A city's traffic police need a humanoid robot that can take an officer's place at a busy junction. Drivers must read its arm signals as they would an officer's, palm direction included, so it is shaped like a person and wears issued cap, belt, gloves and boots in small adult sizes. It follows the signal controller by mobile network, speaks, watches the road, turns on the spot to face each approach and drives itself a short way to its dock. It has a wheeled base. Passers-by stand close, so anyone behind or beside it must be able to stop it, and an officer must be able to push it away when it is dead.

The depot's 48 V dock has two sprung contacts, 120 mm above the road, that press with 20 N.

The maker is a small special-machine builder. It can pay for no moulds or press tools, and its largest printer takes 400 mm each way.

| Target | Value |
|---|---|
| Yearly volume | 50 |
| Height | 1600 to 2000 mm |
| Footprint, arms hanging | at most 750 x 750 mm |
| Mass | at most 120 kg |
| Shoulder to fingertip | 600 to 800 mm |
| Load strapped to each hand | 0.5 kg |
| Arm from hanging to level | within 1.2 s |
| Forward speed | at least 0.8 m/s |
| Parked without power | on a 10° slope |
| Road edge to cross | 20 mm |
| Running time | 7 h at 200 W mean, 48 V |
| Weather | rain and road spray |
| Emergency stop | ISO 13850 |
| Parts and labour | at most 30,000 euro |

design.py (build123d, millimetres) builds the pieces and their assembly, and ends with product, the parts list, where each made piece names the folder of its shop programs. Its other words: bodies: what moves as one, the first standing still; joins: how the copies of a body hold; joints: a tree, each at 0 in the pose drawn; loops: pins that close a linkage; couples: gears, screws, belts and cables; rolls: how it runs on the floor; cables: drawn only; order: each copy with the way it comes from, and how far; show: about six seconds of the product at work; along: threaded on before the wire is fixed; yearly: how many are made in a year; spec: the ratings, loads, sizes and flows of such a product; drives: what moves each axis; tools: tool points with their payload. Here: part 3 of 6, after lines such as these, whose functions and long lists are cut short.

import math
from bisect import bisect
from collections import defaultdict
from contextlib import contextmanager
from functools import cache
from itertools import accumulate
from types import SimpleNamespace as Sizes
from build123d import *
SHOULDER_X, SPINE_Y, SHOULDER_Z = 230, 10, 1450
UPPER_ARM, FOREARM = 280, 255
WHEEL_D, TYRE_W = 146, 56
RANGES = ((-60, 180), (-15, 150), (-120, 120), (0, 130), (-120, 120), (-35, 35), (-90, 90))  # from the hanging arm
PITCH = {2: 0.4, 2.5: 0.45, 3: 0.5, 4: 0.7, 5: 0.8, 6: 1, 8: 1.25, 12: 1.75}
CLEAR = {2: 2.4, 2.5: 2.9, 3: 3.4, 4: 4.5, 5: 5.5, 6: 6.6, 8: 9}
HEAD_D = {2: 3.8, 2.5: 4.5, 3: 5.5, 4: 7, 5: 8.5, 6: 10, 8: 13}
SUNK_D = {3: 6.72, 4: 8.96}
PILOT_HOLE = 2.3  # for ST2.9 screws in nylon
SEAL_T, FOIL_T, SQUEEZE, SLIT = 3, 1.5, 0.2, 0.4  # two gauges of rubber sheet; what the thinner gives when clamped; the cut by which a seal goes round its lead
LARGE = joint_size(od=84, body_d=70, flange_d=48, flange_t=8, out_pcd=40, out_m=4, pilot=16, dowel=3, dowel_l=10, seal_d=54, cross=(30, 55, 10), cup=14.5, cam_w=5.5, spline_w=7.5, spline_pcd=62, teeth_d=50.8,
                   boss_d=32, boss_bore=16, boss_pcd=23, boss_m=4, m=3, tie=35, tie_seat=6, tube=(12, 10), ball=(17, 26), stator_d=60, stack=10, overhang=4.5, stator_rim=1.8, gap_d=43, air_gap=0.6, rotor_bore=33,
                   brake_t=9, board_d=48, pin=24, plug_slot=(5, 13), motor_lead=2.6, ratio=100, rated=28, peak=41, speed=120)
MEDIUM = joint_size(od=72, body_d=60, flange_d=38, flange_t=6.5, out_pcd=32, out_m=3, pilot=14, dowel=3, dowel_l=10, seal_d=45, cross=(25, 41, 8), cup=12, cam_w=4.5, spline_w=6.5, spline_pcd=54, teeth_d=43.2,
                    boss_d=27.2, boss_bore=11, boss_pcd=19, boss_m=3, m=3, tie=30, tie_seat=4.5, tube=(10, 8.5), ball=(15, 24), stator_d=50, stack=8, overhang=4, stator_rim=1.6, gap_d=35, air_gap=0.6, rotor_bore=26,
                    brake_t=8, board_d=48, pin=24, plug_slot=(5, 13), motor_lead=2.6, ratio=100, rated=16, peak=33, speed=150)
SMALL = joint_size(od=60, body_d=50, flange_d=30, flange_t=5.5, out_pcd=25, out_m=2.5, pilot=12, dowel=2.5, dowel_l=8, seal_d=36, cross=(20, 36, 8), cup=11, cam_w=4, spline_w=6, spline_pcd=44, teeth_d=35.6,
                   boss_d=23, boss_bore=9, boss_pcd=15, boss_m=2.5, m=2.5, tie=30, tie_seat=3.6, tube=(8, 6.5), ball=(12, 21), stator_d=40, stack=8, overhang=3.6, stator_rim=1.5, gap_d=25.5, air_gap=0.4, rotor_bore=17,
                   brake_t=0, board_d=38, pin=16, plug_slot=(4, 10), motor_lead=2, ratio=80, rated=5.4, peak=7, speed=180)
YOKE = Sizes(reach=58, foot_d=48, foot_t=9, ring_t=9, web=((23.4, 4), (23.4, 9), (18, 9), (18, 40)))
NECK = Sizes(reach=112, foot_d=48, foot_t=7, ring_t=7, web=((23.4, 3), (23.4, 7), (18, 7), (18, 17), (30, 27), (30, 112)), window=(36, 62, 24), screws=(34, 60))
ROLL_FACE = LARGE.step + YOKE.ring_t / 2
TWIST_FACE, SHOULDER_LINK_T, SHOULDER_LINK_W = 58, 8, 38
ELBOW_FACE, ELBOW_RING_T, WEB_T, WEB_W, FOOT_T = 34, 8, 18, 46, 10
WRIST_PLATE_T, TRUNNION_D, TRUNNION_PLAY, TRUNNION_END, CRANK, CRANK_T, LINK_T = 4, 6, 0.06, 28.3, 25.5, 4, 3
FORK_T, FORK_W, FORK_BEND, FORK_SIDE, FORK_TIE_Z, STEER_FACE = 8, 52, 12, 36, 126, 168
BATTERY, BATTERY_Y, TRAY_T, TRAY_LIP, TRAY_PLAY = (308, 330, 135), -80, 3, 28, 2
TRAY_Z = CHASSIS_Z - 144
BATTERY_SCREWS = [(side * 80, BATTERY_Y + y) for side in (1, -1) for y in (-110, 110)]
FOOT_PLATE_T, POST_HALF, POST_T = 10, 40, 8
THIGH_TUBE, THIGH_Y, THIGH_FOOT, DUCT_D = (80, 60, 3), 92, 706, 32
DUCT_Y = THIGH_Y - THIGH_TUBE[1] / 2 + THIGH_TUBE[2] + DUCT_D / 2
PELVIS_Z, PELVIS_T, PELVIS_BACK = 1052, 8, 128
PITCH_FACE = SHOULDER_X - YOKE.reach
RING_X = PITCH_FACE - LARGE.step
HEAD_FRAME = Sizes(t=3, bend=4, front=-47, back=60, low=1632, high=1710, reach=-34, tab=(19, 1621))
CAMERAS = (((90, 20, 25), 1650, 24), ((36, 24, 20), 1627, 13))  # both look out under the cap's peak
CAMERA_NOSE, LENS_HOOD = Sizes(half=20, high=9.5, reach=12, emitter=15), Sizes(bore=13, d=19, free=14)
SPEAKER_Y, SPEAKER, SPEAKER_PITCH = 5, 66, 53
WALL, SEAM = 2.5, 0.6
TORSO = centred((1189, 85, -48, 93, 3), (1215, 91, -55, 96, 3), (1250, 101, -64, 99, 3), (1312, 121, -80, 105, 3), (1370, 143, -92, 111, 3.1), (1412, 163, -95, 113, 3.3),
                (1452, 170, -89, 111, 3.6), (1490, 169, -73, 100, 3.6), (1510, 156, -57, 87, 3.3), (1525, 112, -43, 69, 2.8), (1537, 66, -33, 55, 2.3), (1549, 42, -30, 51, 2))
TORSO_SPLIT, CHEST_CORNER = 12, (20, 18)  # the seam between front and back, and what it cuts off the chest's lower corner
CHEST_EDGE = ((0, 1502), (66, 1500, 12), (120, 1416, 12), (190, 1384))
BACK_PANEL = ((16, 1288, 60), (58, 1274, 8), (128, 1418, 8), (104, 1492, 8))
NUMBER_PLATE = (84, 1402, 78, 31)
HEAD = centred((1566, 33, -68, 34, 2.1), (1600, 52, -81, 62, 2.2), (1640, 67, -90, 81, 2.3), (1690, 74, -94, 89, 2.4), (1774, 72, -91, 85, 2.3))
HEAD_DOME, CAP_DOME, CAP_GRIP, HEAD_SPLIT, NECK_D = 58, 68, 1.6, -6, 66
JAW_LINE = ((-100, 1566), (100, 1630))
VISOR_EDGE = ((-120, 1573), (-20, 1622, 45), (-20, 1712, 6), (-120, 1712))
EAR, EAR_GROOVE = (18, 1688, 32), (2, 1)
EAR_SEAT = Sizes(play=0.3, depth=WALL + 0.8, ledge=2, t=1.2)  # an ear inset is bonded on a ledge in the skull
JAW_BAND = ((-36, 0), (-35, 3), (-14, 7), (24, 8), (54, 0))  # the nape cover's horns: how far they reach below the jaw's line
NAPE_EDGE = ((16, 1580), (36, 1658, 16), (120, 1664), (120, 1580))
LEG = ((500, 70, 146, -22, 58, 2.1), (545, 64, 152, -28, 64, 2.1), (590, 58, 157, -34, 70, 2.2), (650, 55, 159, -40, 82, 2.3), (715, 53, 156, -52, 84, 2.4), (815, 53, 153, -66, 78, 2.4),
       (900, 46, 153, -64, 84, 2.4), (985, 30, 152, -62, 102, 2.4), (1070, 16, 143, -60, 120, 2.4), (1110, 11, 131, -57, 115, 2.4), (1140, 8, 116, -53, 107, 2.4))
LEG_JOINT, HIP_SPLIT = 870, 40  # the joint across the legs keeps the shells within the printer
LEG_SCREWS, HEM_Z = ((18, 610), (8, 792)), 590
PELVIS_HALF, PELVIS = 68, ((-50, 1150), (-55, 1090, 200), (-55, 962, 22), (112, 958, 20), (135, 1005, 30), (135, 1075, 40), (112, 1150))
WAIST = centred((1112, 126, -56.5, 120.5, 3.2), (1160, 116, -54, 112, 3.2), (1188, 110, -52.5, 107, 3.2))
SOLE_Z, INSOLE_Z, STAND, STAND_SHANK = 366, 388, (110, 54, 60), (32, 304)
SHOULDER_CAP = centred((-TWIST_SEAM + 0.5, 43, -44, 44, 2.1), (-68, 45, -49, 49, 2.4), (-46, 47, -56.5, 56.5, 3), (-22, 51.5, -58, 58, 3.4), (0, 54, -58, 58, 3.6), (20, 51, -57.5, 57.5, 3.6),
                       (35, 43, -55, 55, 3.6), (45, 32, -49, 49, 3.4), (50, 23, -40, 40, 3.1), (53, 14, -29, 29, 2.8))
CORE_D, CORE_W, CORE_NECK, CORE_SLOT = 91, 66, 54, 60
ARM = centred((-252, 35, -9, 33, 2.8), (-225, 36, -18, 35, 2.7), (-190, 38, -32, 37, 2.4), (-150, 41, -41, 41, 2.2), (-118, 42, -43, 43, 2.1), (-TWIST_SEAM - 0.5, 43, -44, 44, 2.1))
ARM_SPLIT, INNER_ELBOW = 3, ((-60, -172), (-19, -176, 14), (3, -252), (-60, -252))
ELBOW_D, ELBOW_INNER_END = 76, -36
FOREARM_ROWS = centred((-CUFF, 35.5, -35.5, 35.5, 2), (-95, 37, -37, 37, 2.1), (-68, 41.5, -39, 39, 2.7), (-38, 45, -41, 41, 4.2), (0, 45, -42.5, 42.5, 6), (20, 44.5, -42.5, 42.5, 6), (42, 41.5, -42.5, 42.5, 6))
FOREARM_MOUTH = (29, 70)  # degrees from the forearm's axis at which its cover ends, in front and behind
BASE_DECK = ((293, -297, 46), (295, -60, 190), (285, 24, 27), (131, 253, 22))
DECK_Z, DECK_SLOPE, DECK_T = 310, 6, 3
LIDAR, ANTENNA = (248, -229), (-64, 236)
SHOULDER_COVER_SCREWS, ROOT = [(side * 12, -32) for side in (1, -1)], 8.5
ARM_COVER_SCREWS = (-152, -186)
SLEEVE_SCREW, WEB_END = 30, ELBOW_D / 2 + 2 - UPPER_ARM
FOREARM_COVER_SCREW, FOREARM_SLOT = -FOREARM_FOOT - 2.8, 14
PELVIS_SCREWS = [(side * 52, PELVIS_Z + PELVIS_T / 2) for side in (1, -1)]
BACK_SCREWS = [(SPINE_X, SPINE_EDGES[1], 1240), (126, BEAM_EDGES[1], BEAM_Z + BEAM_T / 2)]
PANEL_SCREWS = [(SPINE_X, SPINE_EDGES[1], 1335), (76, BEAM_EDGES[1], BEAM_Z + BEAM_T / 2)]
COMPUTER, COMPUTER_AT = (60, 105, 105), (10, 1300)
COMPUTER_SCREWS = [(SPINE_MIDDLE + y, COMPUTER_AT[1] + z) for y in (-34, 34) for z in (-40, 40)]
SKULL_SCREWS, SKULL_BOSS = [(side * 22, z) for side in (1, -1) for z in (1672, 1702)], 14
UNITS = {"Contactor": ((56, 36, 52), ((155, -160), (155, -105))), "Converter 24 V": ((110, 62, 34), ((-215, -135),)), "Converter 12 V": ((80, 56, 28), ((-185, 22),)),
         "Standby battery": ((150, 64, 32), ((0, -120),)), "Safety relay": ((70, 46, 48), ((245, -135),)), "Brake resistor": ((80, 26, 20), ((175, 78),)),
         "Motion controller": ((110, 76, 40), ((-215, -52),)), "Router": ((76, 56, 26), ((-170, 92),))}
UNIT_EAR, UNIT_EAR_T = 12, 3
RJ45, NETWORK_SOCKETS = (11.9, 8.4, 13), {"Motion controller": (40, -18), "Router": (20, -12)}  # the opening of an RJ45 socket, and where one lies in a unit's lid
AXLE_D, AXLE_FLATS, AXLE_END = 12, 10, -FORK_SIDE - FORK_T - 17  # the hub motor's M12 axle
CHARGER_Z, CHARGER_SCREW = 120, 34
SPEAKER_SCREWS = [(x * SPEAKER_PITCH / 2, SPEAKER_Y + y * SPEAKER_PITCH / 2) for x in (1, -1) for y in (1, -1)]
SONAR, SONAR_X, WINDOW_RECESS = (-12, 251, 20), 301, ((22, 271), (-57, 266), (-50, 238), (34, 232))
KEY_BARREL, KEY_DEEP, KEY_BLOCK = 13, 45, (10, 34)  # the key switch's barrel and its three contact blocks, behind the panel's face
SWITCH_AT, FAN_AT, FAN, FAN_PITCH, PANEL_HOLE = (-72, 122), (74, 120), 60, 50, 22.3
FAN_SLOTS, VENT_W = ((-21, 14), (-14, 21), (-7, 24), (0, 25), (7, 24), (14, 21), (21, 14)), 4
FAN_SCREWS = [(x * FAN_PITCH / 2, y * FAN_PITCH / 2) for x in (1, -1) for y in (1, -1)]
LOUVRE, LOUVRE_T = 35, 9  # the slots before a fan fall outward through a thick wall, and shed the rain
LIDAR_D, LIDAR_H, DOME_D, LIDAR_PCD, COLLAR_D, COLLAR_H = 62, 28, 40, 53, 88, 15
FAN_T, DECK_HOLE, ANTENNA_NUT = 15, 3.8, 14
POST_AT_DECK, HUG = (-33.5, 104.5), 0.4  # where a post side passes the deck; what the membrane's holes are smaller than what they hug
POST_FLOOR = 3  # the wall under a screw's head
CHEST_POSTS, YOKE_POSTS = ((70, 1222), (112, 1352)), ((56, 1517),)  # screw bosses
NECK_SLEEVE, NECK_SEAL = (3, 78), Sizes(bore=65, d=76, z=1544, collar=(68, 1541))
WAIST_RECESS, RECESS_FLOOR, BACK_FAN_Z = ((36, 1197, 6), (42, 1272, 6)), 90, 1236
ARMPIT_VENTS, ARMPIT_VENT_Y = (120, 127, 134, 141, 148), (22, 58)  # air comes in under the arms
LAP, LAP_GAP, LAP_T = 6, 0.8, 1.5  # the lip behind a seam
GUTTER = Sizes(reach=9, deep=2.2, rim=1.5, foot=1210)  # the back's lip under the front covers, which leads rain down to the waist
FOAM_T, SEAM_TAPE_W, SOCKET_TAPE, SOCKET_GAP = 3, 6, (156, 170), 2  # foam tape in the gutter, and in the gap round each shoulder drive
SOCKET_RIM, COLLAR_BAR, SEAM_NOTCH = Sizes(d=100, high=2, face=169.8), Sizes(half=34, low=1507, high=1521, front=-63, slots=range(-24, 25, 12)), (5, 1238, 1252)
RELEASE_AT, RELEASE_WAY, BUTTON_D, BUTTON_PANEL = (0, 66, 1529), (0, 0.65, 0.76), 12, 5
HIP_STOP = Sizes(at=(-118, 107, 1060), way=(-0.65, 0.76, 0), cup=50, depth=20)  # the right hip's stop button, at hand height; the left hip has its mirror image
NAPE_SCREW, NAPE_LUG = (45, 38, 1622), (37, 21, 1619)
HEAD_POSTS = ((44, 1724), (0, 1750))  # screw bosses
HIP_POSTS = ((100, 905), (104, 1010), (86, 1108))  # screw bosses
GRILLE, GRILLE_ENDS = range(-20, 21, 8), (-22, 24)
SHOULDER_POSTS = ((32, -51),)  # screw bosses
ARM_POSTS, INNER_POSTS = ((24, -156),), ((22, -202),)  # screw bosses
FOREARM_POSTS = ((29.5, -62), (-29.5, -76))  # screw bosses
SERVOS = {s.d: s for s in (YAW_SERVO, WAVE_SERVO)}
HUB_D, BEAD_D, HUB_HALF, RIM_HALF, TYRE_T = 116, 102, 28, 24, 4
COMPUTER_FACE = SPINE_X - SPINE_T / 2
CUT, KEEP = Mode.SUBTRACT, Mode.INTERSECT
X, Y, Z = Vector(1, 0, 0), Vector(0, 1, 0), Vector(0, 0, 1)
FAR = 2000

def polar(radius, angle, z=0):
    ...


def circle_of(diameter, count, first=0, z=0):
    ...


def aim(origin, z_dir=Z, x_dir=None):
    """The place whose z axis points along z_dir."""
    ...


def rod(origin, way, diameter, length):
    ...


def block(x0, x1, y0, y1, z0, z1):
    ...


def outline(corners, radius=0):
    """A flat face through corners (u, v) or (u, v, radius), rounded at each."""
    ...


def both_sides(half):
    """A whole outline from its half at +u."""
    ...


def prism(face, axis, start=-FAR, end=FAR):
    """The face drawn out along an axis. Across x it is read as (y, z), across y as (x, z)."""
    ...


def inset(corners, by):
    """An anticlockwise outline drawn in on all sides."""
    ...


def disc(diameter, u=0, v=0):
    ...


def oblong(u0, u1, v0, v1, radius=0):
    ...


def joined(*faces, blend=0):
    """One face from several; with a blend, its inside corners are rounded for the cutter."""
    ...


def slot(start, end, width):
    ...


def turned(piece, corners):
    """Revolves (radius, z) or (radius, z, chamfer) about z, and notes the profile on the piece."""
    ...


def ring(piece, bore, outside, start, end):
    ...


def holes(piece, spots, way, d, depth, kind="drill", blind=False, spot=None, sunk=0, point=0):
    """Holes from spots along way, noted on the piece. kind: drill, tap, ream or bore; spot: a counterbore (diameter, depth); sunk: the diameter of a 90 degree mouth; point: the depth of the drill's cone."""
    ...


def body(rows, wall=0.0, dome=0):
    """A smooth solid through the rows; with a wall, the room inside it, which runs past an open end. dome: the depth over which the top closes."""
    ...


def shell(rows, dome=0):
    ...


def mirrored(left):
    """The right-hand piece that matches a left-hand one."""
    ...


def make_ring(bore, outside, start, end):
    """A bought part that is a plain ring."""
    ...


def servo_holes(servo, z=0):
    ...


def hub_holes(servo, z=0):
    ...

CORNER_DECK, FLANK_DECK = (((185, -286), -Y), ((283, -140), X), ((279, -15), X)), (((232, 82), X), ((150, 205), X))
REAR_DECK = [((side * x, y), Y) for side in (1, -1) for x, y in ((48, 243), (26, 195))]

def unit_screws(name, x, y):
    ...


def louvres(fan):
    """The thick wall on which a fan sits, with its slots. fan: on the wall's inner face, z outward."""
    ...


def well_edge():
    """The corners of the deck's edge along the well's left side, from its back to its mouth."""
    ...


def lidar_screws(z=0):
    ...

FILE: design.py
@cache
def make_deck_membrane():
    """One sheet under the three plates: it hugs all that passes the deck, and drains to the front"""
    # it is slit to go round post and stands, and the slits are bonded shut; drawn without them
    slant = math.cos(math.radians(DECK_SLOPE))
    with BuildPart() as piece:
        with BuildSketch():
            add(outline(both_sides([*well_edge(), *BASE_DECK])))
            add([disc(DUCT_D - HUG, 0, DUCT_Y / slant), disc(ANTENNA_NUT + 4, *ANTENNA), *(disc(2.5, *at) for at, _ in REAR_DECK)], mode=CUT)
            for side in (1, -1):
                add(oblong(*sorted((side * (POST_HALF + HUG / 2), side * (POST_HALF + POST_T - HUG / 2))), *POST_AT_DECK), mode=CUT)
                add([disc(STAND[2] - HUG, side * STAND[0], STAND[1] / slant), disc(LIDAR_D - HUG, side * LIDAR[0], LIDAR[1])], mode=CUT)
                add([disc(2.5, side * x, y) for (x, y), _ in CORNER_DECK + FLANK_DECK], mode=CUT)
        extrude(amount=FOIL_T)
    return piece.part


@cache
def make_scanner_collar():
    with BuildPart() as piece:
        turned(piece, [(DOME_D / 2 + 0.5, 0), (COLLAR_D / 2, 0), (COLLAR_D / 2, 1.5), (DOME_D / 2 + 3, COLLAR_H), (DOME_D / 2 + 0.5, COLLAR_H)])
        holes(piece, lidar_screws(COLLAR_H), -Z, CLEAR[3], COLLAR_H, spot=(6.2, 8))
    return piece.part


# ================================================================ Covers of the figure
def posts(within, seats, way, m=None, reach=200, d=None):
    """Bosses from seats out to the skin. m: the screw that passes through each from a counterbore; without it, each has a blind pilot hole."""
    way, seats = Vector(way), [Vector(s) for s in seats]
    for seat in seats:
        add(min(rod(seat, way, d or (HEAD_D[m] + 3.5 if m else 7), reach).intersect(within).solids(), key=lambda s: (s.center() - seat).length))
    if m:
        add([rod(s - way, way, CLEAR[m], reach) for s in seats], mode=CUT)
        add([rod(s + way * POST_FLOOR, way, HEAD_D[m] + 0.8, reach) for s in seats], mode=CUT)
    else:
        add([rod(s - way, way, PILOT_HOLE, 12.5) for s in seats], mode=CUT)


def across(spots, y):
    """Each (x, z) on both sides, at that y."""
    return [(side * x, y, z) for x, z in spots for side in ((1, -1) if x else (1,))]


def pairs(points):
    return [(side * x, y, z) for x, y, z in points for side in (1, -1)]


def behind(y):
    return block(-FAR, FAR, y, FAR, -FAR, FAR)


def before(y):
    return block(-FAR, FAR, -FAR, y, -FAR, FAR)


# ---------------------------------------------------------------- Torso
def arm_sockets(d=LARGE.od + 2 * SOCKET_GAP):
    return [rod((side * (RING_X - 2), SPINE_Y, SHOULDER_Z), X * side, d, 60) for side in (1, -1)]


def neck_opening():
    return rod((0, SPINE_Y, NECK_SEAL.collar[1] - 20), Z, NECK_SEAL.collar[0], 40)


@cache
def torso_shell():
    """With a raised rim round each arm's socket, and a grooved collar for the neck's seal."""
    n = NECK_SEAL
    raised = body(TORSO, -SOCKET_RIM.high) & block(-SOCKET_RIM.face, SOCKET_RIM.face, -FAR, FAR, 0, SHOULDER_Z + SOCKET_RIM.d)  # flattened to a width of 340
    rims = [(raised & socket).cut(body(TORSO, WALL / 2)) for socket in arm_sockets(SOCKET_RIM.d)]
    collar = body(TORSO, WALL / 2) & block(-FAR, FAR, -FAR, FAR, n.collar[1], TORSO[-1][0] - 1)
    groove = rod((0, SPINE_Y, n.z + SQUEEZE / 2), Z, n.d + 0.4, FOIL_T - SQUEEZE)
    return shell(TORSO).fuse(*rims, collar).cut(*arm_sockets(), neck_opening(), groove)


def torso_front():
    """All that lies before the seam."""
    (back, up), low = CHEST_CORNER, TORSO[0][0]
    return prism(outline([(-FAR, low - up), (TORSO_SPLIT - 2 * back, low - up), (TORSO_SPLIT, low + up), (TORSO_SPLIT, FAR), (-FAR, FAR)]), "x")


def seam_layer(front, back, outer, inner, foot=GUTTER.foot):
    """A band along the seam, between two depths under the skin; it runs flat under the collar."""
    within = lambda depth, spare: body(TORSO, depth) & block(-FAR, FAR, TORSO_SPLIT + front - spare, TORSO_SPLIT + back + spare, foot - spare, NECK_SEAL.collar[1] + WALL - depth)
    return within(outer, 0).cut(within(inner, 1), neck_opening(), *arm_sockets())


@cache
def gutter():
    floor, under = WALL + GUTTER.deep, WALL + GUTTER.deep + LAP_T
    room = seam_layer(GUTTER.rim - GUTTER.reach, 0, WALL / 4, floor, GUTTER.foot - 2)
    over_rim = seam_layer(-GUTTER.reach - 1, GUTTER.rim - GUTTER.reach + 1, WALL / 4, WALL + LAP_GAP, GUTTER.foot - 2)
    return seam_layer(-GUTTER.reach, LAP, WALL / 2, under).cut(room).cut(over_rim)


def lip(held, under):
    """A lip that is part of the wall within held, and lies behind the next cover within under."""
    inside = body(TORSO, WALL + LAP_GAP + LAP_T)
    add([(body(TORSO, WALL / 2) & held).cut(inside), (body(TORSO, WALL + LAP_GAP) & under).cut(inside)])


def below_chest_edge(by=0.0):
    return prism(outline(both_sides([(190, 1100), *((x, z + by, *r) for x, z, *r in CHEST_EDGE[:0:-1])])), "y")


@cache
def make_chest():
    band = lambda low, high: below_chest_edge(high).cut(below_chest_edge(low)) & before(TORSO_SPLIT - 2 * LAP)
    with BuildPart() as piece:
        add(torso_shell() & torso_front())
        add(below_chest_edge(), mode=KEEP)
        lip(band(-1.5 * LAP, -1), band(-LAP, 1.5 * LAP))
        add(arm_sockets(), mode=CUT)
        add(block(-FAR, FAR, TORSO_SPLIT - SEAM_NOTCH[0], FAR, *SEAM_NOTCH[1:]).cut(body(TORSO, WALL / 2)), mode=CUT)  # a notch to lift it by
        posts(body(TORSO, WALL / 2), across(CHEST_POSTS, TORSO_SPLIT), -Y)
    return piece.part


@cache
def make_yoke_cover():
    bar = COLLAR_BAR
    with BuildPart() as piece:
        add(torso_shell() & before(TORSO_SPLIT))
        add(below_chest_edge(SEAM), mode=CUT)
        add(prism(oblong(-bar.half, bar.half, bar.low, bar.high, 4), "y", bar.front, 0).cut(body(TORSO, WALL / 2)))
        add([prism(oblong(x - 4, x + 4, bar.low + 4, bar.high - 4, 1.5), "y", bar.front, bar.front + 3) for x in bar.slots], mode=CUT)
        posts(body(TORSO, WALL / 2), across(YOKE_POSTS, TORSO_SPLIT), -Y)
    return piece.part


BACK_FAN = aim((0, RECESS_FLOOR - LOUVRE_T, BACK_FAN_Z), Y, -X)
RELEASE = aim(RELEASE_AT, RELEASE_WAY)


@cache
def make_torso_back():
    opening = lambda by: prism(outline(inset(both_sides(BACK_PANEL), by)), "y", TORSO_SPLIT)
    recess = lambda by: prism(outline(inset(both_sides(WAIST_RECESS), -by)), "y", RECESS_FLOOR - by)
    with BuildPart() as piece:
        add(torso_shell().cut(torso_front()))
        add(gutter())
        add(opening(0), mode=CUT)
        lip(opening(-LAP).cut(opening(-1)), opening(1 - LAP).cut(opening(LAP)))
        add(recess(WALL) & body(TORSO, WALL / 2))
        add(recess(0), mode=CUT)
        louvres(BACK_FAN)
        add([BACK_FAN * rod(at, Z, PILOT_HOLE, LOUVRE_T - 1.5) for at in FAN_SCREWS], mode=CUT)
        add([prism(slot(*((side * x, y) for y in ARMPIT_VENT_Y), VENT_W), "z", 1290, 1392) for side in (1, -1) for x in ARMPIT_VENTS], mode=CUT)
        add(RELEASE * rod((0, 0, 0), -Z, BUTTON_D + 8, BUTTON_PANEL))
        add([RELEASE * rod((0, 0, 5), -Z, BUTTON_D + 0.2, 15), RELEASE * rod((0, 0, 0), Z, BUTTON_D + 8, 5)], mode=CUT)
        posts(body(TORSO, WALL / 2), across(CHEST_POSTS + YOKE_POSTS, TORSO_SPLIT), Y, 3)
        posts(body(TORSO, WALL / 2), pairs(BACK_SCREWS), Y, 4)
    return piece.part


@cache
def make_seam_tape(side):
    """As it lies in the gutter from collar to socket, at its free thickness."""
    floor = WALL + GUTTER.deep
    with BuildPart() as piece:
        add(seam_layer(-SEAM_TAPE_W - 1, -1, floor - FOAM_T, floor, SHOULDER_Z) & block(0, side * FAR, -FAR, FAR, 0, FAR))
    return piece.part


def make_socket_tape():
    return make_ring(LARGE.od, LARGE.od + 2 * FOAM_T, *(PITCH_FACE - x for x in SOCKET_TAPE[::-1]))


@cache
def make_back_panel():
    with BuildPart() as piece:
        add(shell(TORSO) & prism(outline(inset(both_sides(BACK_PANEL), SEAM)), "y", TORSO_SPLIT))
        posts(body(TORSO, WALL / 2), pairs(PANEL_SCREWS), Y, 4)
    return piece.part


@cache
def make_number_plate(side):
    if side < 0:
        return mirrored(make_number_plate(1))
    x, z, width, height = NUMBER_PLATE
    with BuildPart() as piece:
        add(body(TORSO, -2) & prism(oblong(x - width / 2, x + width / 2, z - height / 2, z + height / 2, 3), "y", -FAR, 0))
        add(body(TORSO, -0.1), mode=CUT)
    return piece.part


def make_neck_seal():
    """It lies in the groove of the torso's collar, and wipes the neck's sleeve"""
    return make_ring(NECK_SEAL.bore, NECK_SEAL.d, 0, FOIL_T)


@cache
def make_neck_sleeve():
    with BuildPart() as piece:
        ring(piece, SMALL.od + 1, NECK_D, *NECK_SLEEVE)
        add([rod((SMALL.od / 2, 0, z), X, 9, 2).intersect(rod((0, 0, 0), Z, NECK_D - 2, 80)).solid() for z in NECK.screws])
        holes(piece, [(NECK_D / 2, 0, z) for z in NECK.screws], -X, CLEAR[3], 4, sunk=SUNK_D[3])
    return piece.part


# ---------------------------------------------------------------- Head
def below_jaw():
    return outline([*JAW_LINE, (100, 1500), (-100, 1500)])


@cache
def head_shell():
    return shell(HEAD, HEAD_DOME).cut(prism(below_jaw(), "x"))


def ear_face(by=0):
    return slot(EAR[:2], (EAR[0], EAR[1] + 16), EAR[2] - 2 * by)


@cache
def make_face_frame():
    with BuildPart() as piece:
        add(head_shell() & before(HEAD_SPLIT))
        add(prism(outline(VISOR_EDGE), "x"), mode=CUT)
        posts(body(HEAD, WALL / 2, HEAD_DOME), across(HEAD_POSTS, HEAD_SPLIT), -Y)
    return piece.part


@cache
def make_visor():
    with BuildPart() as piece:
        add(head_shell() & prism(outline(VISOR_EDGE), "x"))
    return piece.part


@cache
def make_skull():
    with BuildPart() as piece:
        add(head_shell() & behind(HEAD_SPLIT))
        for side in (1, -1):
            ear = lambda by: prism(ear_face(by), "x", *sorted((0, side * FAR)))
            add((body(HEAD, WALL / 2, HEAD_DOME) & ear(-EAR_SEAT.ledge)).cut(body(HEAD, EAR_SEAT.depth + EAR_SEAT.t, HEAD_DOME)))
            add(ear(-EAR_SEAT.play).cut(body(HEAD, EAR_SEAT.depth, HEAD_DOME)), mode=CUT)
        add([prism(ear_face(EAR_SEAT.ledge), "x"), prism(outline(NAPE_EDGE), "x")], mode=CUT)
        posts(body(HEAD, WALL / 2, HEAD_DOME), across(HEAD_POSTS, HEAD_SPLIT), Y, 3)
        posts(body(HEAD, WALL / 2, HEAD_DOME), [(x, HEAD_FRAME.back, z) for x, z in SKULL_SCREWS], Y, 4, d=SKULL_BOSS)
        for side in (1, -1):  # lugs for the nape cover's screws
            lug = lambda start, end, out: prism(slot(start, end, 8), "x", *sorted((side * NAPE_LUG[0], side * out)))
            add(lug(NAPE_LUG[1:], NAPE_SCREW[1:], NAPE_SCREW[0]) & body(HEAD, WALL + 0.8, HEAD_DOME))
            add(lug(NAPE_LUG[1:], (NAPE_LUG[1] - 6, NAPE_LUG[2]), 100) & body(HEAD, WALL / 2, HEAD_DOME))
            add(rod((0, *NAPE_SCREW[1:]), X * side, PILOT_HOLE, NAPE_SCREW[0]), mode=CUT)
    return piece.part


@cache
def make_ear_inset(side):
    if side < 0:
        return mirrored(make_ear_inset(1))
    with BuildPart() as piece:
        add(body(HEAD, 0.8, HEAD_DOME) & prism(ear_face(), "x", 0))
        add(body(HEAD, EAR_SEAT.depth, HEAD_DOME), mode=CUT)
        add(prism(ear_face(-1).cut(ear_face(EAR_GROOVE[0])).face(), "x", 0).cut(body(HEAD, 0.8 + EAR_GROOVE[1], HEAD_DOME)), mode=CUT)
    return piece.part

@cache
def make_nape_cover():
    (y0, z0), (y1, z1) = JAW_LINE
    horns = outline([(y, z0 + (z1 - z0) * (y - y0) / (y1 - y0) - down) for y, down in JAW_BAND])
    with BuildPart() as piece:
        add(shell(HEAD, HEAD_DOME) & prism(joined(outline(NAPE_EDGE).cut(below_jaw()).face(), horns), "x"))
        for side in (1, -1):
            posts(body(HEAD, WALL / 2, HEAD_DOME), [(side * NAPE_SCREW[0], *NAPE_SCREW[1:])], X * side, 3)
    return piece.part


# ---------------------------------------------------------------- Hips and legs
@cache
def hip_body(wall=0.0):
    """Both thighs, the pelvis between them and the waistband."""
    top = WAIST[-1][0] - (WALL if wall else 0)
    thigh = body(LEG, wall) & block(0, FAR, -FAR, FAR, LEG_JOINT + 2 * SEAM - 2 * bool(wall), 1126 - wall)
    pelvis = prism(outline(inset(list(PELVIS), wall)), "x", -PELVIS_HALF - wall, PELVIS_HALF + wall) & block(-FAR, FAR, -FAR, FAR, 0, 1123 - wall)
    waist = body(WAIST, wall) & block(-FAR, FAR, -FAR, FAR, WAIST[0][0] + 4 + wall, top - 0.01)
    return pelvis.fuse(thigh, thigh.mirror(Plane.YZ)).fuse(waist)


@cache
def hip_shell():
    tube = THIGH_TUBE
    return hip_body().cut(hip_body(WALL)).cut(block(-tube[0] / 2 - 1, tube[0] / 2 + 1, HIP_SPLIT - 1, THIGH_Y + tube[1] / 2 + 1, 880, 1020), prism(oblong(-66, 66, -32, 76, 6), "z", 1170, 1200))


@cache
def make_hip_front():
    with BuildPart() as piece:
        add(hip_shell() & before(HIP_SPLIT))
        for side in (1, -1):
            posts(body(LEG, WALL / 2) if side > 0 else body(LEG, WALL / 2).mirror(Plane.YZ), [(side * x, HIP_SPLIT, z) for x, z in HIP_POSTS], -Y)
        add([prism(slot(*((x, y) for y in GRILLE_ENDS), VENT_W), "z", 940, 990) for x in GRILLE], mode=CUT)  # speaker grille
    return piece.part


HIP_STOP_SEAT, LEFT_STOP_SEAT = (aim((side * HIP_STOP.at[0], *HIP_STOP.at[1:]), (side * HIP_STOP.way[0], *HIP_STOP.way[1:])) * Pos(0, 0, -HIP_STOP.depth) for side in (1, -1))


@cache
def make_hip_back():
    with BuildPart() as piece:
        add(hip_shell() & behind(HIP_SPLIT))
        for side in (1, -1):
            posts(body(LEG, WALL / 2) if side > 0 else body(LEG, WALL / 2).mirror(Plane.YZ), [(side * x, HIP_SPLIT, z) for x, z in HIP_POSTS], Y, 3)
        for seat, thigh in ((HIP_STOP_SEAT, body(LEG, WALL / 2).mirror(Plane.YZ)), (LEFT_STOP_SEAT, body(LEG, WALL / 2))):
            add((seat * rod((0, 0, -WALL), Z, HIP_STOP.cup + 2 * WALL, 60)) & thigh)
            add([seat * rod((0, 0, 0), Z, HIP_STOP.cup, 60), seat * rod((0, 0, 0), -Z, PANEL_HOLE, WALL)], mode=CUT)
        add([rod((x, PELVIS_BACK, z), Y, 11, 6) for x, z in PELVIS_SCREWS])
        holes(piece, [(x, PELVIS_BACK + 8, z) for x, z in PELVIS_SCREWS], -Y, CLEAR[4], 8, spot=(7.8, 8 - POST_FLOOR))
    return piece.part


@cache
def make_leg(side):
    if side < 0:
        return mirrored(make_leg(1))
    seat = POST_HALF + POST_T
    with BuildPart() as piece:
        add(shell(LEG) & block(0, FAR, -FAR, FAR, 0, LEG_JOINT))
        add((body(LEG, -1) & block(0, FAR, -FAR, FAR, HEM_Z - 3, HEM_Z + 3)).cut(body(LEG, WALL / 2)))  # trouser hem
        for y, z in LEG_SCREWS:
            add(rod((seat, y, z), X, 14, 200) & body(LEG, WALL / 2))
            add(rod((seat, y, z), X, 14, 30))
        holes(piece, [(180, y, z) for y, z in LEG_SCREWS], -X, CLEAR[5], 180 - seat, spot=(9.5, 180 - seat - 8))
    return piece.part


# ---------------------------------------------------------------- Arms
@cache
def make_barrel_half():
    """Half of the dark barrel and its neck, in the yoke's coordinates."""
    with BuildPart() as piece:
        add([rod((0, -CORE_W / 2, YOKE.reach), Y, CORE_D, CORE_W), rod((0, 0, 1), Z, CORE_NECK, YOKE.reach - 20)])
        add([rod((0, -CORE_W, YOKE.reach), Y, CORE_D - 4.5, 2 * CORE_W), rod((0, 0, 0), Z, CORE_NECK - 4.5, YOKE.reach - 20), block(-FAR, 0.1, -FAR, FAR, -FAR, FAR)], mode=CUT)
        add(rod((LARGE.od / 2, 0, YOKE.reach), X, 8, 2))
        holes(piece, [(CORE_D / 2, 0, YOKE.reach)], -X, CLEAR[3], 4, sunk=SUNK_D[3])
    return piece.part


@cache
def shoulder_shell():
    """The slot lets the barrel's neck through over the whole range of the roll."""
    low, high = (polar(1, angle - 90) for angle in (-90 - RANGES[1][0], 270 - RANGES[1][1]))
    gap = CORE_NECK / 2 + 2
    inner, outer = Z.cross(low) * gap, high.cross(Z) * gap
    mouth = outline([tuple(p)[:2] for p in (inner, outer, outer + high * 100, Vector(0, 120), inner + low * 100 + Vector(0, 140), inner + low * 100)])
    return shell(SHOULDER_CAP).cut(prism(mouth, "y", -CORE_SLOT / 2, CORE_SLOT / 2), rod((0, -CORE_W / 2 - 0.8, 0), Y, CORE_D + 1.6, CORE_W + 1.6)).cut(rod((0, -ROLL_FACE - 0.5, 0), Y, LARGE.od + 1.4, 2 * ROLL_FACE + 1))


@cache
def make_shoulder_front(side):
    if side < 0:
        return mirrored(make_shoulder_front(1))
    with BuildPart() as piece:
        add(shoulder_shell() & before(0))
        posts(body(SHOULDER_CAP, WALL / 2), across(SHOULDER_POSTS, 0), -Y)
    return piece.part


@cache
def make_shoulder_back(side):
    if side < 0:
        return mirrored(make_shoulder_back(1))
    with BuildPart() as piece:
        add(shoulder_shell() & behind(0))
        posts(body(SHOULDER_CAP, WALL / 2), across(SHOULDER_POSTS, 0), Y, 3)
        posts(body(SHOULDER_CAP, WALL / 2), [(x, ROLL_FACE + SHOULDER_LINK_T, z) for x, z in SHOULDER_COVER_SCREWS], Y, 3)
    return piece.part


@cache
def arm_shell():
    return shell(ARM).cut(rod((-60, 0, -UPPER_ARM), X, ELBOW_D + 5, 120))


@cache
def make_arm_back():
    with BuildPart() as piece:
        add(arm_shell() & behind(ARM_SPLIT))
        posts(body(ARM, WALL / 2), across(ARM_POSTS + INNER_POSTS, ARM_SPLIT), Y, 3)
        posts(body(ARM, WALL / 2), [(0, WEB_W / 2, z) for z in ARM_COVER_SCREWS], Y, 3)
    return piece.part


@cache
def make_arm_front():
    with BuildPart() as piece:
        add(arm_shell() & before(ARM_SPLIT))
        add(prism(outline(INNER_ELBOW), "x"), mode=CUT)
        posts(body(ARM, WALL / 2), across(ARM_POSTS, ARM_SPLIT), -Y)
    return piece.part


@cache
def make_inner_elbow_cover():
    with BuildPart() as piece:
        add(arm_shell() & prism(outline([(y - SEAM / 2, z - SEAM / 2, *r) for y, z, *r in INNER_ELBOW]), "x"))
        posts(body(ARM, WALL / 2), across(INNER_POSTS, ARM_SPLIT), -Y)
    return piece.part


@cache
def make_elbow_sleeve():
    """About z, from the inner end of the elbow to the output; the slot at +x takes the link's web."""
    ring_middle = ELBOW_FACE - MEDIUM.step - ELBOW_RING_T / 2
    with BuildPart() as piece:
        ring(piece, MEDIUM.od + 0.6, ELBOW_D, ELBOW_INNER_END, ELBOW_FACE - 1)
        add(block(0, 60, -14, 14, ELBOW_INNER_END, ELBOW_FACE - MEDIUM.step + 0.3), mode=CUT)
        for angle in (SLEEVE_SCREW, -SLEEVE_SCREW):
            holes(piece, [polar(ELBOW_D / 2, angle, ring_middle)], -polar(1, angle), CLEAR[3], 4, sunk=SUNK_D[3])
    return piece.part


@cache
def forearm_shell():
    front, back = (tuple(polar(150, angle))[:2] for angle in (-90 - FOREARM_MOUTH[0], -90 + FOREARM_MOUTH[1]))
    kept = joined(disc(ELBOW_D), outline([(0, 0), front, (back[0], -150), back]))
    return (shell(FOREARM_ROWS) & prism(kept, "x")).cut(rod((ELBOW_INNER_END - 0.7, 0, 0), X, ELBOW_D + 1.6, 1.4 - 2 * ELBOW_INNER_END), rod((-41.7, 0, 0), X, MEDIUM.body_d + 2, 83.4))


@cache
def make_forearm_outer(side):
    if side < 0:
        return mirrored(make_forearm_outer(1))
    with BuildPart() as piece:
        add(forearm_shell() & block(0, FAR, -FAR, FAR, -FAR, FAR))
        posts(body(FOREARM_ROWS, WALL / 2), [(0, y, z) for y, z in FOREARM_POSTS], X)
    return piece.part


@cache
def make_forearm_inner(side):
    if side < 0:
        return mirrored(make_forearm_inner(1))
    with BuildPart() as piece:
        add(forearm_shell() & block(-FAR, 0, -FAR, FAR, -FAR, FAR))
        posts(body(FOREARM_ROWS, WALL / 2), [(0, y, z) for y, z in FOREARM_POSTS] + [(-SMALL.body_d / 2, 0, FOREARM_COVER_SCREW)], -X, 3)
    return piece.part


# ================================================================ Bought parts
def socket(piece, d, top, depth):
    extrude(Pos(0, 0, top) * outline([tuple(p)[:2] for p in circle_of(d * 0.92, 6)]), depth, dir=-Z, mode=CUT)


@cache
def make_cap_screw(d, length):
    with BuildPart() as piece:
        turned(piece, [(0, -length), (d / 2, -length), (d / 2, 0), (HEAD_D[d] / 2, 0), (HEAD_D[d] / 2, d), (0, d)])
        socket(piece, d, d, 0.55 * d)
    return piece.part


@cache
def make_button_screw(d, length):
    with BuildPart() as piece:
        turned(piece, [(0, -length), (d / 2, -length), (d / 2, 0), (0.95 * d, 0), (0.85 * d, 0.25 * d), (0.45 * d, 0.55 * d), (0, 0.55 * d)])
        socket(piece, 0.8 * d, 0.55 * d, 0.35 * d)
    return piece.part


@cache
def make_sunk_screw(d, length):
    with BuildPart() as piece:
        turned(piece, [(0, -length), (d / 2, -length), (d / 2, (d - SUNK_D[d]) / 2), (SUNK_D[d] / 2, 0), (0, 0)])
        socket(piece, 0.75 * d, 0, 0.4 * d)
    return piece.part


@cache
def make_tapping_screw(length, d=2.9):
    with BuildPart() as piece:
        turned(piece, [(0, -length), (0.3, -length), (d / 2, 0.8 * d - length), (d / 2, 0), (0.95 * d, 0), (0.95 * d, 0.83 * d, 0.3 * d), (0, 0.83 * d)])
        add([Rot(0, 0, angle) * block(-d / 2, d / 2, -0.3, 0.3, 0.4 * d, d) for angle in (0, 90)], mode=CUT)
    return piece.part


@cache
def make_pin(d, start, end):
    with BuildPart() as piece:
        turned(piece, [(0, start), (d / 2, start, 0.1 * d), (d / 2, end, 0.1 * d), (0, end)])
    return piece.part


@cache
def make_shoulder_screw():
    with BuildPart() as piece:
        turned(piece, [(0, -4), (1.5, -4), (1.5, 0), (2, 0), (2, LINK_T + 0.4), (3.5, LINK_T + 0.4), (3.5, LINK_T + 2.9), (0, LINK_T + 2.9)])
        socket(piece, 2.4, LINK_T + 2.9, 1.6)
    return piece.part


@cache
def make_o_ring(bore, cord):
    with BuildPart() as piece:
        Torus((bore + cord) / 2, cord / 2)
    return piece.part


def make_grommet(g):
    """The panel's outer face is at z = 0."""
    bore, hole, rim, lip = g.bore / 2, g.hole / 2, g.outside / 2, g.lip / 2
    with BuildPart() as piece:
        turned(piece, [(bore, -g.panel - 2, 0.4), (lip, -g.panel - 2, 0.6), (lip, -g.panel), (hole, -g.panel), (hole, 0), (rim, 0), (rim, 2, 0.6), (bore, 2, 0.4)])
    return piece.part


@cache
def make_nut(d, flats, height, collar=0):
    with BuildPart() as piece:
        with BuildSketch():
            RegularPolygon(flats / 2, 6, major_radius=False)
            Circle(d / 2, mode=CUT)
        extrude(amount=height)
        if collar:  # it holds the nylon ring
            ring(piece, d, 0.9 * flats, height, height + collar)
    return piece.part


def servo_threads(servo):
    return female(3, servo_holes(servo), -Z, 6) + female(3, servo_holes(servo, -servo.length), Z, 6)


def female(d, spots, way, depth, pitch=None):
    return [{"male": False, "d": d, "pitch": pitch or PITCH[d], "from": xyz(s), "to": xyz(Vector(s) + Vector(way) * depth)} for s in spots]


def male(d, start, end, pitch=None):
    return [{"male": True, "d": d, "pitch": pitch or PITCH[d], "from": [0, 0, start], "to": [0, 0, end]}]


@cache
def make_servo_case(size):
    s = SERVOS[size]
    with BuildPart() as piece:
        turned(piece, [(0, -s.length), (s.d / 2, -s.length, 0.6), (s.d / 2, 0, 0.6), (s.hub / 2 + 0.05, 0), (s.hub / 2 + 0.05, -6), (0, -6)])
        holes(piece, servo_holes(s), -Z, 3, 6)
        holes(piece, servo_holes(s, -s.length), Z, 3, 6)
    return piece.part


@cache
def make_servo_output(size):
    s = SERVOS[size]
    with BuildPart() as piece:
        add(rod((0, 0, -5.95), Z, s.hub, s.hub_h + 5.95))
        holes(piece, hub_holes(s, s.hub_h), -Z, 3, 6)
    return piece.part


@cache
def make_hub_axle():
    """Along z, with the fork's inner face at -FORK_SIDE."""
    with BuildPart() as piece:
        turned(piece, [(3, AXLE_END), (AXLE_D / 2, AXLE_END, 0.6), (AXLE_D / 2, -FORK_SIDE), (11, -FORK_SIDE), (11, -20), (48, -20), (48, 20), (0, 20), (0, -20), (3, -20)])
        add([block(-10, 10, y * AXLE_FLATS / 2, y * 10, AXLE_END, -FORK_SIDE) for y in (1, -1)], mode=CUT)
    return piece.part


@cache
def make_hub_rotor():
    rim = HUB_D / 2
    with BuildPart() as piece:
        turned(piece, [(11.05, -HUB_HALF - 3), (30, -HUB_HALF - 3), (rim, -HUB_HALF + 1), (rim, -RIM_HALF), (BEAD_D / 2, -RIM_HALF), (BEAD_D / 2, RIM_HALF), (rim, RIM_HALF), (rim, HUB_HALF), (rim - 4, HUB_HALF + 2), (34, HUB_HALF + 7), (15, HUB_HALF + 8), (14, HUB_HALF + 10), (0, HUB_HALF + 10),
                       (0, 20.5), (48.5, 20.5), (48.5, -20.5), (11.05, -20.5)])
        holes(piece, circle_of(HUB_D - 16, 8, 0, HUB_HALF + 6), -Z, 6, 5)
    return piece.part


@cache
def make_tyre():
    out, half = WHEEL_D / 2, TYRE_W / 2
    grooves = [c for z in (-11, 11) for c in ((out, z - 1), (out - 1.5, z - 1), (out - 1.5, z + 1), (out, z + 1))]
    wall = lambda way: [(BEAD_D / 2, way * (RIM_HALF - TYRE_T)), (BEAD_D / 2, way * RIM_HALF), (HUB_D / 2, way * RIM_HALF), (HUB_D / 2 + 3, way * half), (out, way * half, 11)]
    air = lambda way: [(out - TYRE_T, way * (half - TYRE_T), 7), (HUB_D / 2 + 3, way * (half - TYRE_T)), (HUB_D / 2, way * (RIM_HALF - TYRE_T))]
    with BuildPart() as piece:  # drawn without its valve
        revolve(Plane.XZ * outline([*wall(-1), *grooves, *wall(1)[::-1], *air(1)[::-1], *air(-1)]), Axis.Z)
    return piece.part


def battery_threads():
    return female(5, [(x, y, TRAY_Z + TRAY_T) for x, y in BATTERY_SCREWS], Z, 10)


@cache
def make_battery():
    (w, length, h), floor = BATTERY, TRAY_Z + TRAY_T
    with BuildPart() as piece:
        add(prism(oblong(-w / 2, w / 2, floor, floor + h, 6), "y", BATTERY_Y - length / 2, BATTERY_Y + length / 2))
        add(prism(oblong(-22, 22, floor + 90, floor + 116, 3), "y", BATTERY_Y, BATTERY_Y + length / 2 + 12))  # socket
        holes(piece, [(x, y, floor) for x, y in BATTERY_SCREWS], Z, 5, 10)
    return piece.part


@cache
def make_unit(name):
    """A cased electrical unit with two ears and a row of sockets."""
    length, width, height = UNITS[name][0]
    with BuildPart() as piece:
        extrude(oblong(-length / 2, length / 2, -width / 2, width / 2, 3), height, dir=Z)
        extrude(oblong(-length / 2 - UNIT_EAR, length / 2 + UNIT_EAR, -9, 9, 3), UNIT_EAR_T, dir=Z)
        add([block(x - 5, x + 5, width / 2 - 5, width / 2, height / 2 - 3, height / 2 + 3) for x in (-length / 4, 0, length / 4)], mode=CUT)
        if name in NETWORK_SOCKETS:
            with Locations((*NETWORK_SOCKETS[name], height)):
                Box(*RJ45, align=(Align.CENTER, Align.CENTER, Align.MAX), mode=CUT)
        holes(piece, unit_screws(name, 0, 0), Z, CLEAR[4], UNIT_EAR_T)
    return piece.part


def computer_threads():
    return female(4, [(COMPUTER_FACE, y, z) for y, z in COMPUTER_SCREWS], -X, 8)


@cache
def make_computer():
    (thick, w, h), (y, z) = COMPUTER, COMPUTER_AT
    with BuildPart() as piece:
        add(prism(oblong(y - w / 2, y + w / 2, z - h / 2, z + h / 2, 6), "x", COMPUTER_FACE - thick, COMPUTER_FACE))
        add([block(COMPUTER_FACE - thick, COMPUTER_FACE - thick + 14, y + k * 10 - 3, y + k * 10 + 3, z - h, z + h) for k in range(-4, 5)], mode=CUT)
        holes(piece, [(COMPUTER_FACE, y, z) for y, z in COMPUTER_SCREWS], -X, 4, 8)
    return piece.part


@cache
def make_speaker():
    """It faces -z."""
    with BuildPart() as piece:
        turned(piece, [(0, 12), (10, 12), (SPEAKER / 2 - 5, 0), (SPEAKER / 2 - 2, 0), (SPEAKER / 2 - 2, 3), (18, 18), (22, 18), (22, 33), (0, 33)])
        extrude(oblong(-SPEAKER / 2, SPEAKER / 2, -SPEAKER / 2, SPEAKER / 2, 6).cut(disc(SPEAKER - 8)).face(), 2, dir=Z)
        holes(piece, [(x, y - SPEAKER_Y) for x, y in SPEAKER_SCREWS], Z, CLEAR[3], 2)
    return piece.part


HOOD_SEAT = aim((0, HEAD_FRAME.front - CAMERAS[0][0][1] - CAMERA_NOSE.reach, CAMERAS[0][1]), -Y)


@cache
def make_camera(number):
    """It looks along -y, with its back at y = 0."""
    (w, depth, h), _, screw = CAMERAS[number]
    with BuildPart() as piece:
        add(prism(oblong(-w / 2, w / 2, -h / 2, h / 2, h / 4), "y", -depth, 0))
        if number:
            add(rod((0, -depth, 0), -Y, 11, 4))
        else:
            n = CAMERA_NOSE
            add(prism(oblong(-n.half, n.half, -n.high, n.high, 4), "y", -depth - n.reach, -depth))
            add([rod((x, -depth - n.reach, 0), -Y, d, 0.6) for x, d in ((0, LENS_HOOD.bore - 1), (n.emitter, 6), (-n.emitter, 6))])
        holes(piece, [(side * screw, -depth, 0) for side in (1, -1)], Y, CLEAR[3], depth, spot=(6, depth - 5))
    return piece.part


@cache
def make_lens_hood():
    """As the visor squeezes it, and drawn a little into the wall."""
    with BuildPart() as piece:
        ring(piece, LENS_HOOD.bore, LENS_HOOD.d, 0, LENS_HOOD.free)
        add(HOOD_SEAT.inverse() * body(HEAD, WALL / 2, HEAD_DOME), mode=KEEP)
    return piece.part


@cache
def make_lidar():
    with BuildPart() as piece:
        add(rod((0, 0, 0), -Z, LIDAR_D, LIDAR_H))
        holes(piece, lidar_screws(), -Z, 3, 7)
    return piece.part


@cache
def make_lidar_dome():
    with BuildPart() as piece:
        revolve(Plane.XZ * outline([(0, 0), (DOME_D / 2, 0), (DOME_D / 2, 42, DOME_D / 2 - 1), (0, 42)]), Axis.Z)
    return piece.part


@cache
def make_sonar():
    with BuildPart() as piece:
        turned(piece, [(0, -22), ((SONAR[2] - 0.1) / 2, -22, 0.5), ((SONAR[2] - 0.1) / 2, 0, 0.5), (7, 0), (7, -0.6), (0, -0.6)])
    return piece.part


@cache
def make_antenna():
    with BuildPart() as piece:
        turned(piece, [(0, -12), (6, -12), (6, 0), (12, 0), (12, 6), (10, 44, 3), (0, 44)])
    return piece.part


@cache
def make_main_switch():
    with BuildPart() as piece:
        turned(piece, [(0, -40), (11, -40), (11, 0), (16, 0), (16, 8, 1.5), (0, 8)])
        add(prism(slot((0, -10), (0, 10), 8), "z", 8, 22))
    return piece.part


@cache
def make_key_switch():
    with BuildPart() as piece:
        turned(piece, [(0, -KEY_BARREL), (11, -KEY_BARREL), (11, 0), (14, 0), (14, 5, 1.5), (0, 5)])
        add(block(-1, 1, -4, 4, 5, 10))
        add(prism(oblong(-11, 11, 10, 28, 7), "x", -1.5, 1.5))  # the key
    return piece.part


@cache
def make_key_contacts():
    """They clip on the barrel's end: the open one in the middle frees the brakes, and the closed ones beside it lie in the stop chain."""
    width, length = KEY_BLOCK
    with BuildPart() as piece:
        add(prism(oblong(-1.5 * width, 1.5 * width, -1.5 * width, 1.5 * width, 2), "z", -KEY_BARREL - 6, -KEY_BARREL))
        add([block((k - 0.48) * width, (k + 0.48) * width, -length / 2, length / 2, -KEY_DEEP, -KEY_BARREL - 6) for k in (-1, 0, 1)])
    return piece.part


@cache
def make_release_button():
    with BuildPart() as piece:
        turned(piece, [(0, -14), (BUTTON_D / 2, -14), (BUTTON_D / 2, 0), (7, 0), (7, 1.5, 0.8), (4.5, 1.5), (4.5, 2.5, 0.4), (0, 2.5)])
    return piece.part


@cache
def make_fan():
    with BuildPart() as piece:
        with BuildSketch():
            RectangleRounded(FAN, FAN, 4)
            Circle(FAN / 2 - 1.5, mode=CUT)
            Circle(13)
            with PolarLocations(FAN / 3, 7):
                Rectangle(FAN / 3 - 2, 7)
            with GridLocations(FAN_PITCH, FAN_PITCH, 2, 2):
                Circle(2.15, mode=CUT)
        extrude(amount=-FAN_T)  # frame and blades as one
    return piece.part


@cache
def make_charging_contacts():
    with BuildPart() as piece:
        extrude(oblong(-42, 42, -20, 20, 4), 14, dir=Z)
        add([prism(oblong(x - 9, x + 9, -14, 14, 2), "z", 14, 17) for x in (-14, 14)])
        holes(piece, [(side * CHARGER_SCREW, 0) for side in (1, -1)], Z, 4, 8)
    return piece.part


@cache
def make_light_strip(length):
    with BuildPart() as piece:
        extrude(oblong(-length / 2, length / 2, -4, 4, 1), 4, dir=Z)
    return piece.part


# ---------------------------------------------------------------- Flanged plain bush, as sold
FLANGED_BUSH_BORE = 6  # shaft diameter
FLANGED_BUSH_OD = 8  # housing bore
FLANGED_BUSH_L = 4  # length in all, flange included
FLANGED_BUSH_FLANGE = 12  # flange diameter
FLANGED_BUSH_T = 1  # flange thickness
FLANGED_BUSH_CH = 0.5  # length of the lead-in outside


def make_flanged_bush_bush():
    with BuildPart() as bush:
        with Locations((0, 0, FLANGED_BUSH_T - FLANGED_BUSH_L)):
            Cylinder(FLANGED_BUSH_OD / 2, FLANGED_BUSH_L, align=(Align.CENTER, Align.CENTER, Align.MIN))
        chamfer(bush.edges().filter_by(GeomType.CIRCLE).sort_by(Axis.Z)[0], FLANGED_BUSH_CH, FLANGED_BUSH_CH * math.tan(math.radians(30)), reference=bush.faces().filter_by(GeomType.CYLINDER)[0])
        Cylinder(FLANGED_BUSH_FLANGE / 2, FLANGED_BUSH_T, align=(Align.CENTER, Align.CENTER, Align.MIN))
        Cylinder(FLANGED_BUSH_BORE / 2, 3 * FLANGED_BUSH_L, mode=Mode.SUBTRACT)
        rims = bush.edges().filter_by(GeomType.CIRCLE)
        chamfer(rims.group_by(Axis.Z)[-1].sort_by(SortBy.RADIUS)[0], 0.3 * FLANGED_BUSH_T)
        fillet(rims.group_by(Axis.Z)[-1].sort_by(SortBy.RADIUS)[-1], 0.2 * FLANGED_BUSH_T)
    return bush.part


# ---------------------------------------------------------------- Cable tie, as sold
CABLE_TIE_W = 3.6  # strap width
CABLE_TIE_T = 1.2  # strap thickness
CABLE_TIE_HEAD_L = 6.4  # head length, along the strap
CABLE_TIE_HEAD_W = 8.8  # width over all, across the head or its screw eye
CABLE_TIE_HEAD_H = 4.6  # head height, outward from the bundle
CABLE_TIE_HOLE = 4.4  # screw hole in the eye, 0 without one
CABLE_TIE_EYE_T = 1.8  # thickness of the eye, 0 without one


def make_cable_tie_tie(bundle):
    r = bundle / 2
    with BuildPart() as tie:
        with Locations((-r - CABLE_TIE_T / 2, 0, -r - CABLE_TIE_HEAD_H / 2)):
            Box(CABLE_TIE_HEAD_L, CABLE_TIE_HEAD_W, CABLE_TIE_HEAD_H)
            fillet(tie.edges().filter_by(Axis.Z), CABLE_TIE_HEAD_L / 5)
            fillet(tie.faces().sort_by(Axis.Z)[0].edges(), CABLE_TIE_T / 3)
            Box(CABLE_TIE_T * 2, CABLE_TIE_W + 0.6, CABLE_TIE_HEAD_H, mode=Mode.SUBTRACT)  # the slot for the tail
            Box(CABLE_TIE_T, CABLE_TIE_W, CABLE_TIE_HEAD_H)  # the tail, cut flush
        with BuildSketch(Plane.XZ):  # the strap leaves the head sideways and comes back down into it
            Circle(r + CABLE_TIE_T)
            with Locations((-(r + CABLE_TIE_T) / 2, -(r + CABLE_TIE_T) / 2)):
                Rectangle(r + CABLE_TIE_T, r + CABLE_TIE_T)
            Circle(r, mode=Mode.SUBTRACT)
            with Locations((-r / 2, -r / 2)):
                Rectangle(r, r, mode=Mode.SUBTRACT)
        extrude(amount=CABLE_TIE_W / 2, both=True)
        if CABLE_TIE_HOLE:  # the screw eye below the head, its back flush with the head's side, so that the tail runs along the wall
            with BuildSketch(Plane((-r - CABLE_TIE_T / 2 - CABLE_TIE_HEAD_L / 2, 0, -r - CABLE_TIE_HEAD_H - CABLE_TIE_HOLE), (0, 1, 0), (1, 0, 0))):
                Circle(CABLE_TIE_HOLE)
                with Locations((0, CABLE_TIE_HOLE / 2 + 0.5)):
                    Rectangle(1.4 * CABLE_TIE_HOLE, CABLE_TIE_HOLE + 1)
                Circle(CABLE_TIE_HOLE / 2, mode=Mode.SUBTRACT)
            extrude(amount=CABLE_TIE_EYE_T)
    return tie.part


# ---------------------------------------------------------------- Emergency stop button, as sold
EMERGENCY_STOP_D = 22  # threaded body in the hole
EMERGENCY_STOP_COLLAR = 29.5  # collar diameter
EMERGENCY_STOP_COLLAR_H = 11  # collar height
EMERGENCY_STOP_HEAD = 30  # mushroom head diameter
EMERGENCY_STOP_HEAD_H = 19  # head height
EMERGENCY_STOP_RISE = 39  # head's top above the panel, without a key
EMERGENCY_STOP_TRAVEL = 5  # travel to the latch
EMERGENCY_STOP_KEY_D = 0  # lock barrel in the head, 0 for twist release
EMERGENCY_STOP_PANEL = 2  # panel thickness that it is drawn for
EMERGENCY_STOP_MAX_PANEL = 5  # thickest panel
EMERGENCY_STOP_NUT = 29  # fixing ring diameter
EMERGENCY_STOP_NUT_H = 6  # fixing ring height
EMERGENCY_STOP_DEEP = 47  # depth behind the panel's front, without solder tabs
EMERGENCY_STOP_BLOCK_W = 10  # width of one contact block
EMERGENCY_STOP_BLOCK_L = 38  # length of the contact blocks
EMERGENCY_STOP_BLOCKS = 2  # contact blocks side by side
EMERGENCY_STOP_SCREW = 5.5  # head of a terminal screw, turned from behind (0: solder tabs)
EMERGENCY_STOP_TERM_W = 0  # solder tab's width (0: screw terminals)
EMERGENCY_STOP_TERM_T = 0  # solder tab's thickness
EMERGENCY_STOP_TERM_L = 0  # solder tab's length


def make_emergency_stop_body():
    with BuildPart() as body:
        Cylinder(EMERGENCY_STOP_COLLAR / 2, EMERGENCY_STOP_COLLAR_H, align=(Align.CENTER, Align.CENTER, Align.MIN))
        fillet(body.edges().group_by(Axis.Z)[-1], 1.2)
        Cylinder(EMERGENCY_STOP_D / 2, EMERGENCY_STOP_MAX_PANEL + EMERGENCY_STOP_NUT_H + 2, rotation=(180, 0, 0), align=(Align.CENTER, Align.CENTER, Align.MIN))
        with Locations((0, 0, EMERGENCY_STOP_COLLAR_H)):
            Cylinder(0.41 * EMERGENCY_STOP_D + 0.15, 2 * EMERGENCY_STOP_TRAVEL + 2, mode=Mode.SUBTRACT)  # the head's stem slides here
    return body.part


def make_emergency_stop_head():
    with BuildPart() as head:
        with Locations((0, 0, EMERGENCY_STOP_RISE - EMERGENCY_STOP_HEAD_H / 2)):
            Cylinder(EMERGENCY_STOP_HEAD / 2, EMERGENCY_STOP_HEAD_H)
        fillet(head.edges().group_by(Axis.Z)[-1], 0.5 * EMERGENCY_STOP_HEAD_H)
        fillet(head.edges().group_by(Axis.Z)[0], 1.5)
        with Locations((0, 0, EMERGENCY_STOP_COLLAR_H - 0.8)):
            Cylinder(0.41 * EMERGENCY_STOP_D, EMERGENCY_STOP_RISE - EMERGENCY_STOP_COLLAR_H - 2, align=(Align.CENTER, Align.CENTER, Align.MIN))
        if EMERGENCY_STOP_KEY_D:
            with Locations((0, 0, EMERGENCY_STOP_RISE - 1)):
                Cylinder(EMERGENCY_STOP_KEY_D / 2, 5, align=(Align.CENTER, Align.CENTER, Align.MIN))
            with Locations((0, 0, EMERGENCY_STOP_RISE + 4)):
                Box(2, 0.55 * EMERGENCY_STOP_KEY_D, 6, mode=Mode.SUBTRACT)  # keyway
        else:
            with BuildSketch(Plane.XY.offset(EMERGENCY_STOP_RISE)):  # arrows that show the way to turn
                for a in (0, 120, 240):
                    SlotArc(CenterArc((0, 0), 0.19 * EMERGENCY_STOP_HEAD, a, 60), 0.035 * EMERGENCY_STOP_HEAD)
                    with Locations(Location((0.19 * EMERGENCY_STOP_HEAD * math.cos(math.radians(a)), 0.19 * EMERGENCY_STOP_HEAD * math.sin(math.radians(a)), 0), (0, 0, a + 30))):
                        RegularPolygon(0.07 * EMERGENCY_STOP_HEAD, 3)
            extrude(amount=-0.7, mode=Mode.SUBTRACT)
    return head.part


def make_emergency_stop_nut():
    with BuildPart() as nut:
        with Locations((0, 0, -EMERGENCY_STOP_PANEL - EMERGENCY_STOP_NUT_H / 2)):
            Cylinder(EMERGENCY_STOP_NUT / 2, EMERGENCY_STOP_NUT_H)
            with PolarLocations(EMERGENCY_STOP_NUT / 2, 12):
                Cylinder(0.05 * EMERGENCY_STOP_NUT, EMERGENCY_STOP_NUT_H, mode=Mode.SUBTRACT)
            Cylinder(EMERGENCY_STOP_D / 2, EMERGENCY_STOP_NUT_H, mode=Mode.SUBTRACT)
    return nut.part


def make_emergency_stop_contacts():
    top = -EMERGENCY_STOP_MAX_PANEL - EMERGENCY_STOP_NUT_H - 2
    with BuildPart() as contacts:
        with Locations((0, 0, top - 3)):
            Box(EMERGENCY_STOP_COLLAR, EMERGENCY_STOP_COLLAR, 6)  # coupling on the body's end
        fillet(contacts.edges().filter_by(Axis.Z), 2)
        with Locations((0, 0, (top - 6 - EMERGENCY_STOP_DEEP) / 2)):
            with GridLocations(EMERGENCY_STOP_BLOCK_W, 0, EMERGENCY_STOP_BLOCKS, 1):
                Box(EMERGENCY_STOP_BLOCK_W - 0.3, EMERGENCY_STOP_BLOCK_L, EMERGENCY_STOP_DEEP + top - 6)
        if EMERGENCY_STOP_SCREW:
            with GridLocations(EMERGENCY_STOP_BLOCK_W, EMERGENCY_STOP_BLOCK_L, EMERGENCY_STOP_BLOCKS, 2):
                with Locations((0, 0, 8 - EMERGENCY_STOP_DEEP)):
                    Box(4.5, 12, 4.5, mode=Mode.SUBTRACT)  # the wire goes in at the block's end
            with GridLocations(EMERGENCY_STOP_BLOCK_W, EMERGENCY_STOP_BLOCK_L - 10, EMERGENCY_STOP_BLOCKS, 2):
                with Locations((0, 0, -EMERGENCY_STOP_DEEP)):
                    Cylinder(EMERGENCY_STOP_SCREW / 2 + 0.5, 6, mode=Mode.SUBTRACT)
                with Locations((0, 0, 2.2 - EMERGENCY_STOP_DEEP)):
                    Cylinder(EMERGENCY_STOP_SCREW / 2, 2.4)  # terminal screw, sunk
                with Locations((0, 0, 1 - EMERGENCY_STOP_DEEP)):
                    Box(EMERGENCY_STOP_SCREW, 1, 1.6, mode=Mode.SUBTRACT)
        else:
            with Locations((0, 0, -EMERGENCY_STOP_DEEP - EMERGENCY_STOP_TERM_L / 2)):
                with GridLocations(EMERGENCY_STOP_BLOCK_W, EMERGENCY_STOP_BLOCK_L - 1.6 * EMERGENCY_STOP_TERM_W, EMERGENCY_STOP_BLOCKS, 2):
                    Box(EMERGENCY_STOP_TERM_W, EMERGENCY_STOP_TERM_T, EMERGENCY_STOP_TERM_L)
    return contacts.part
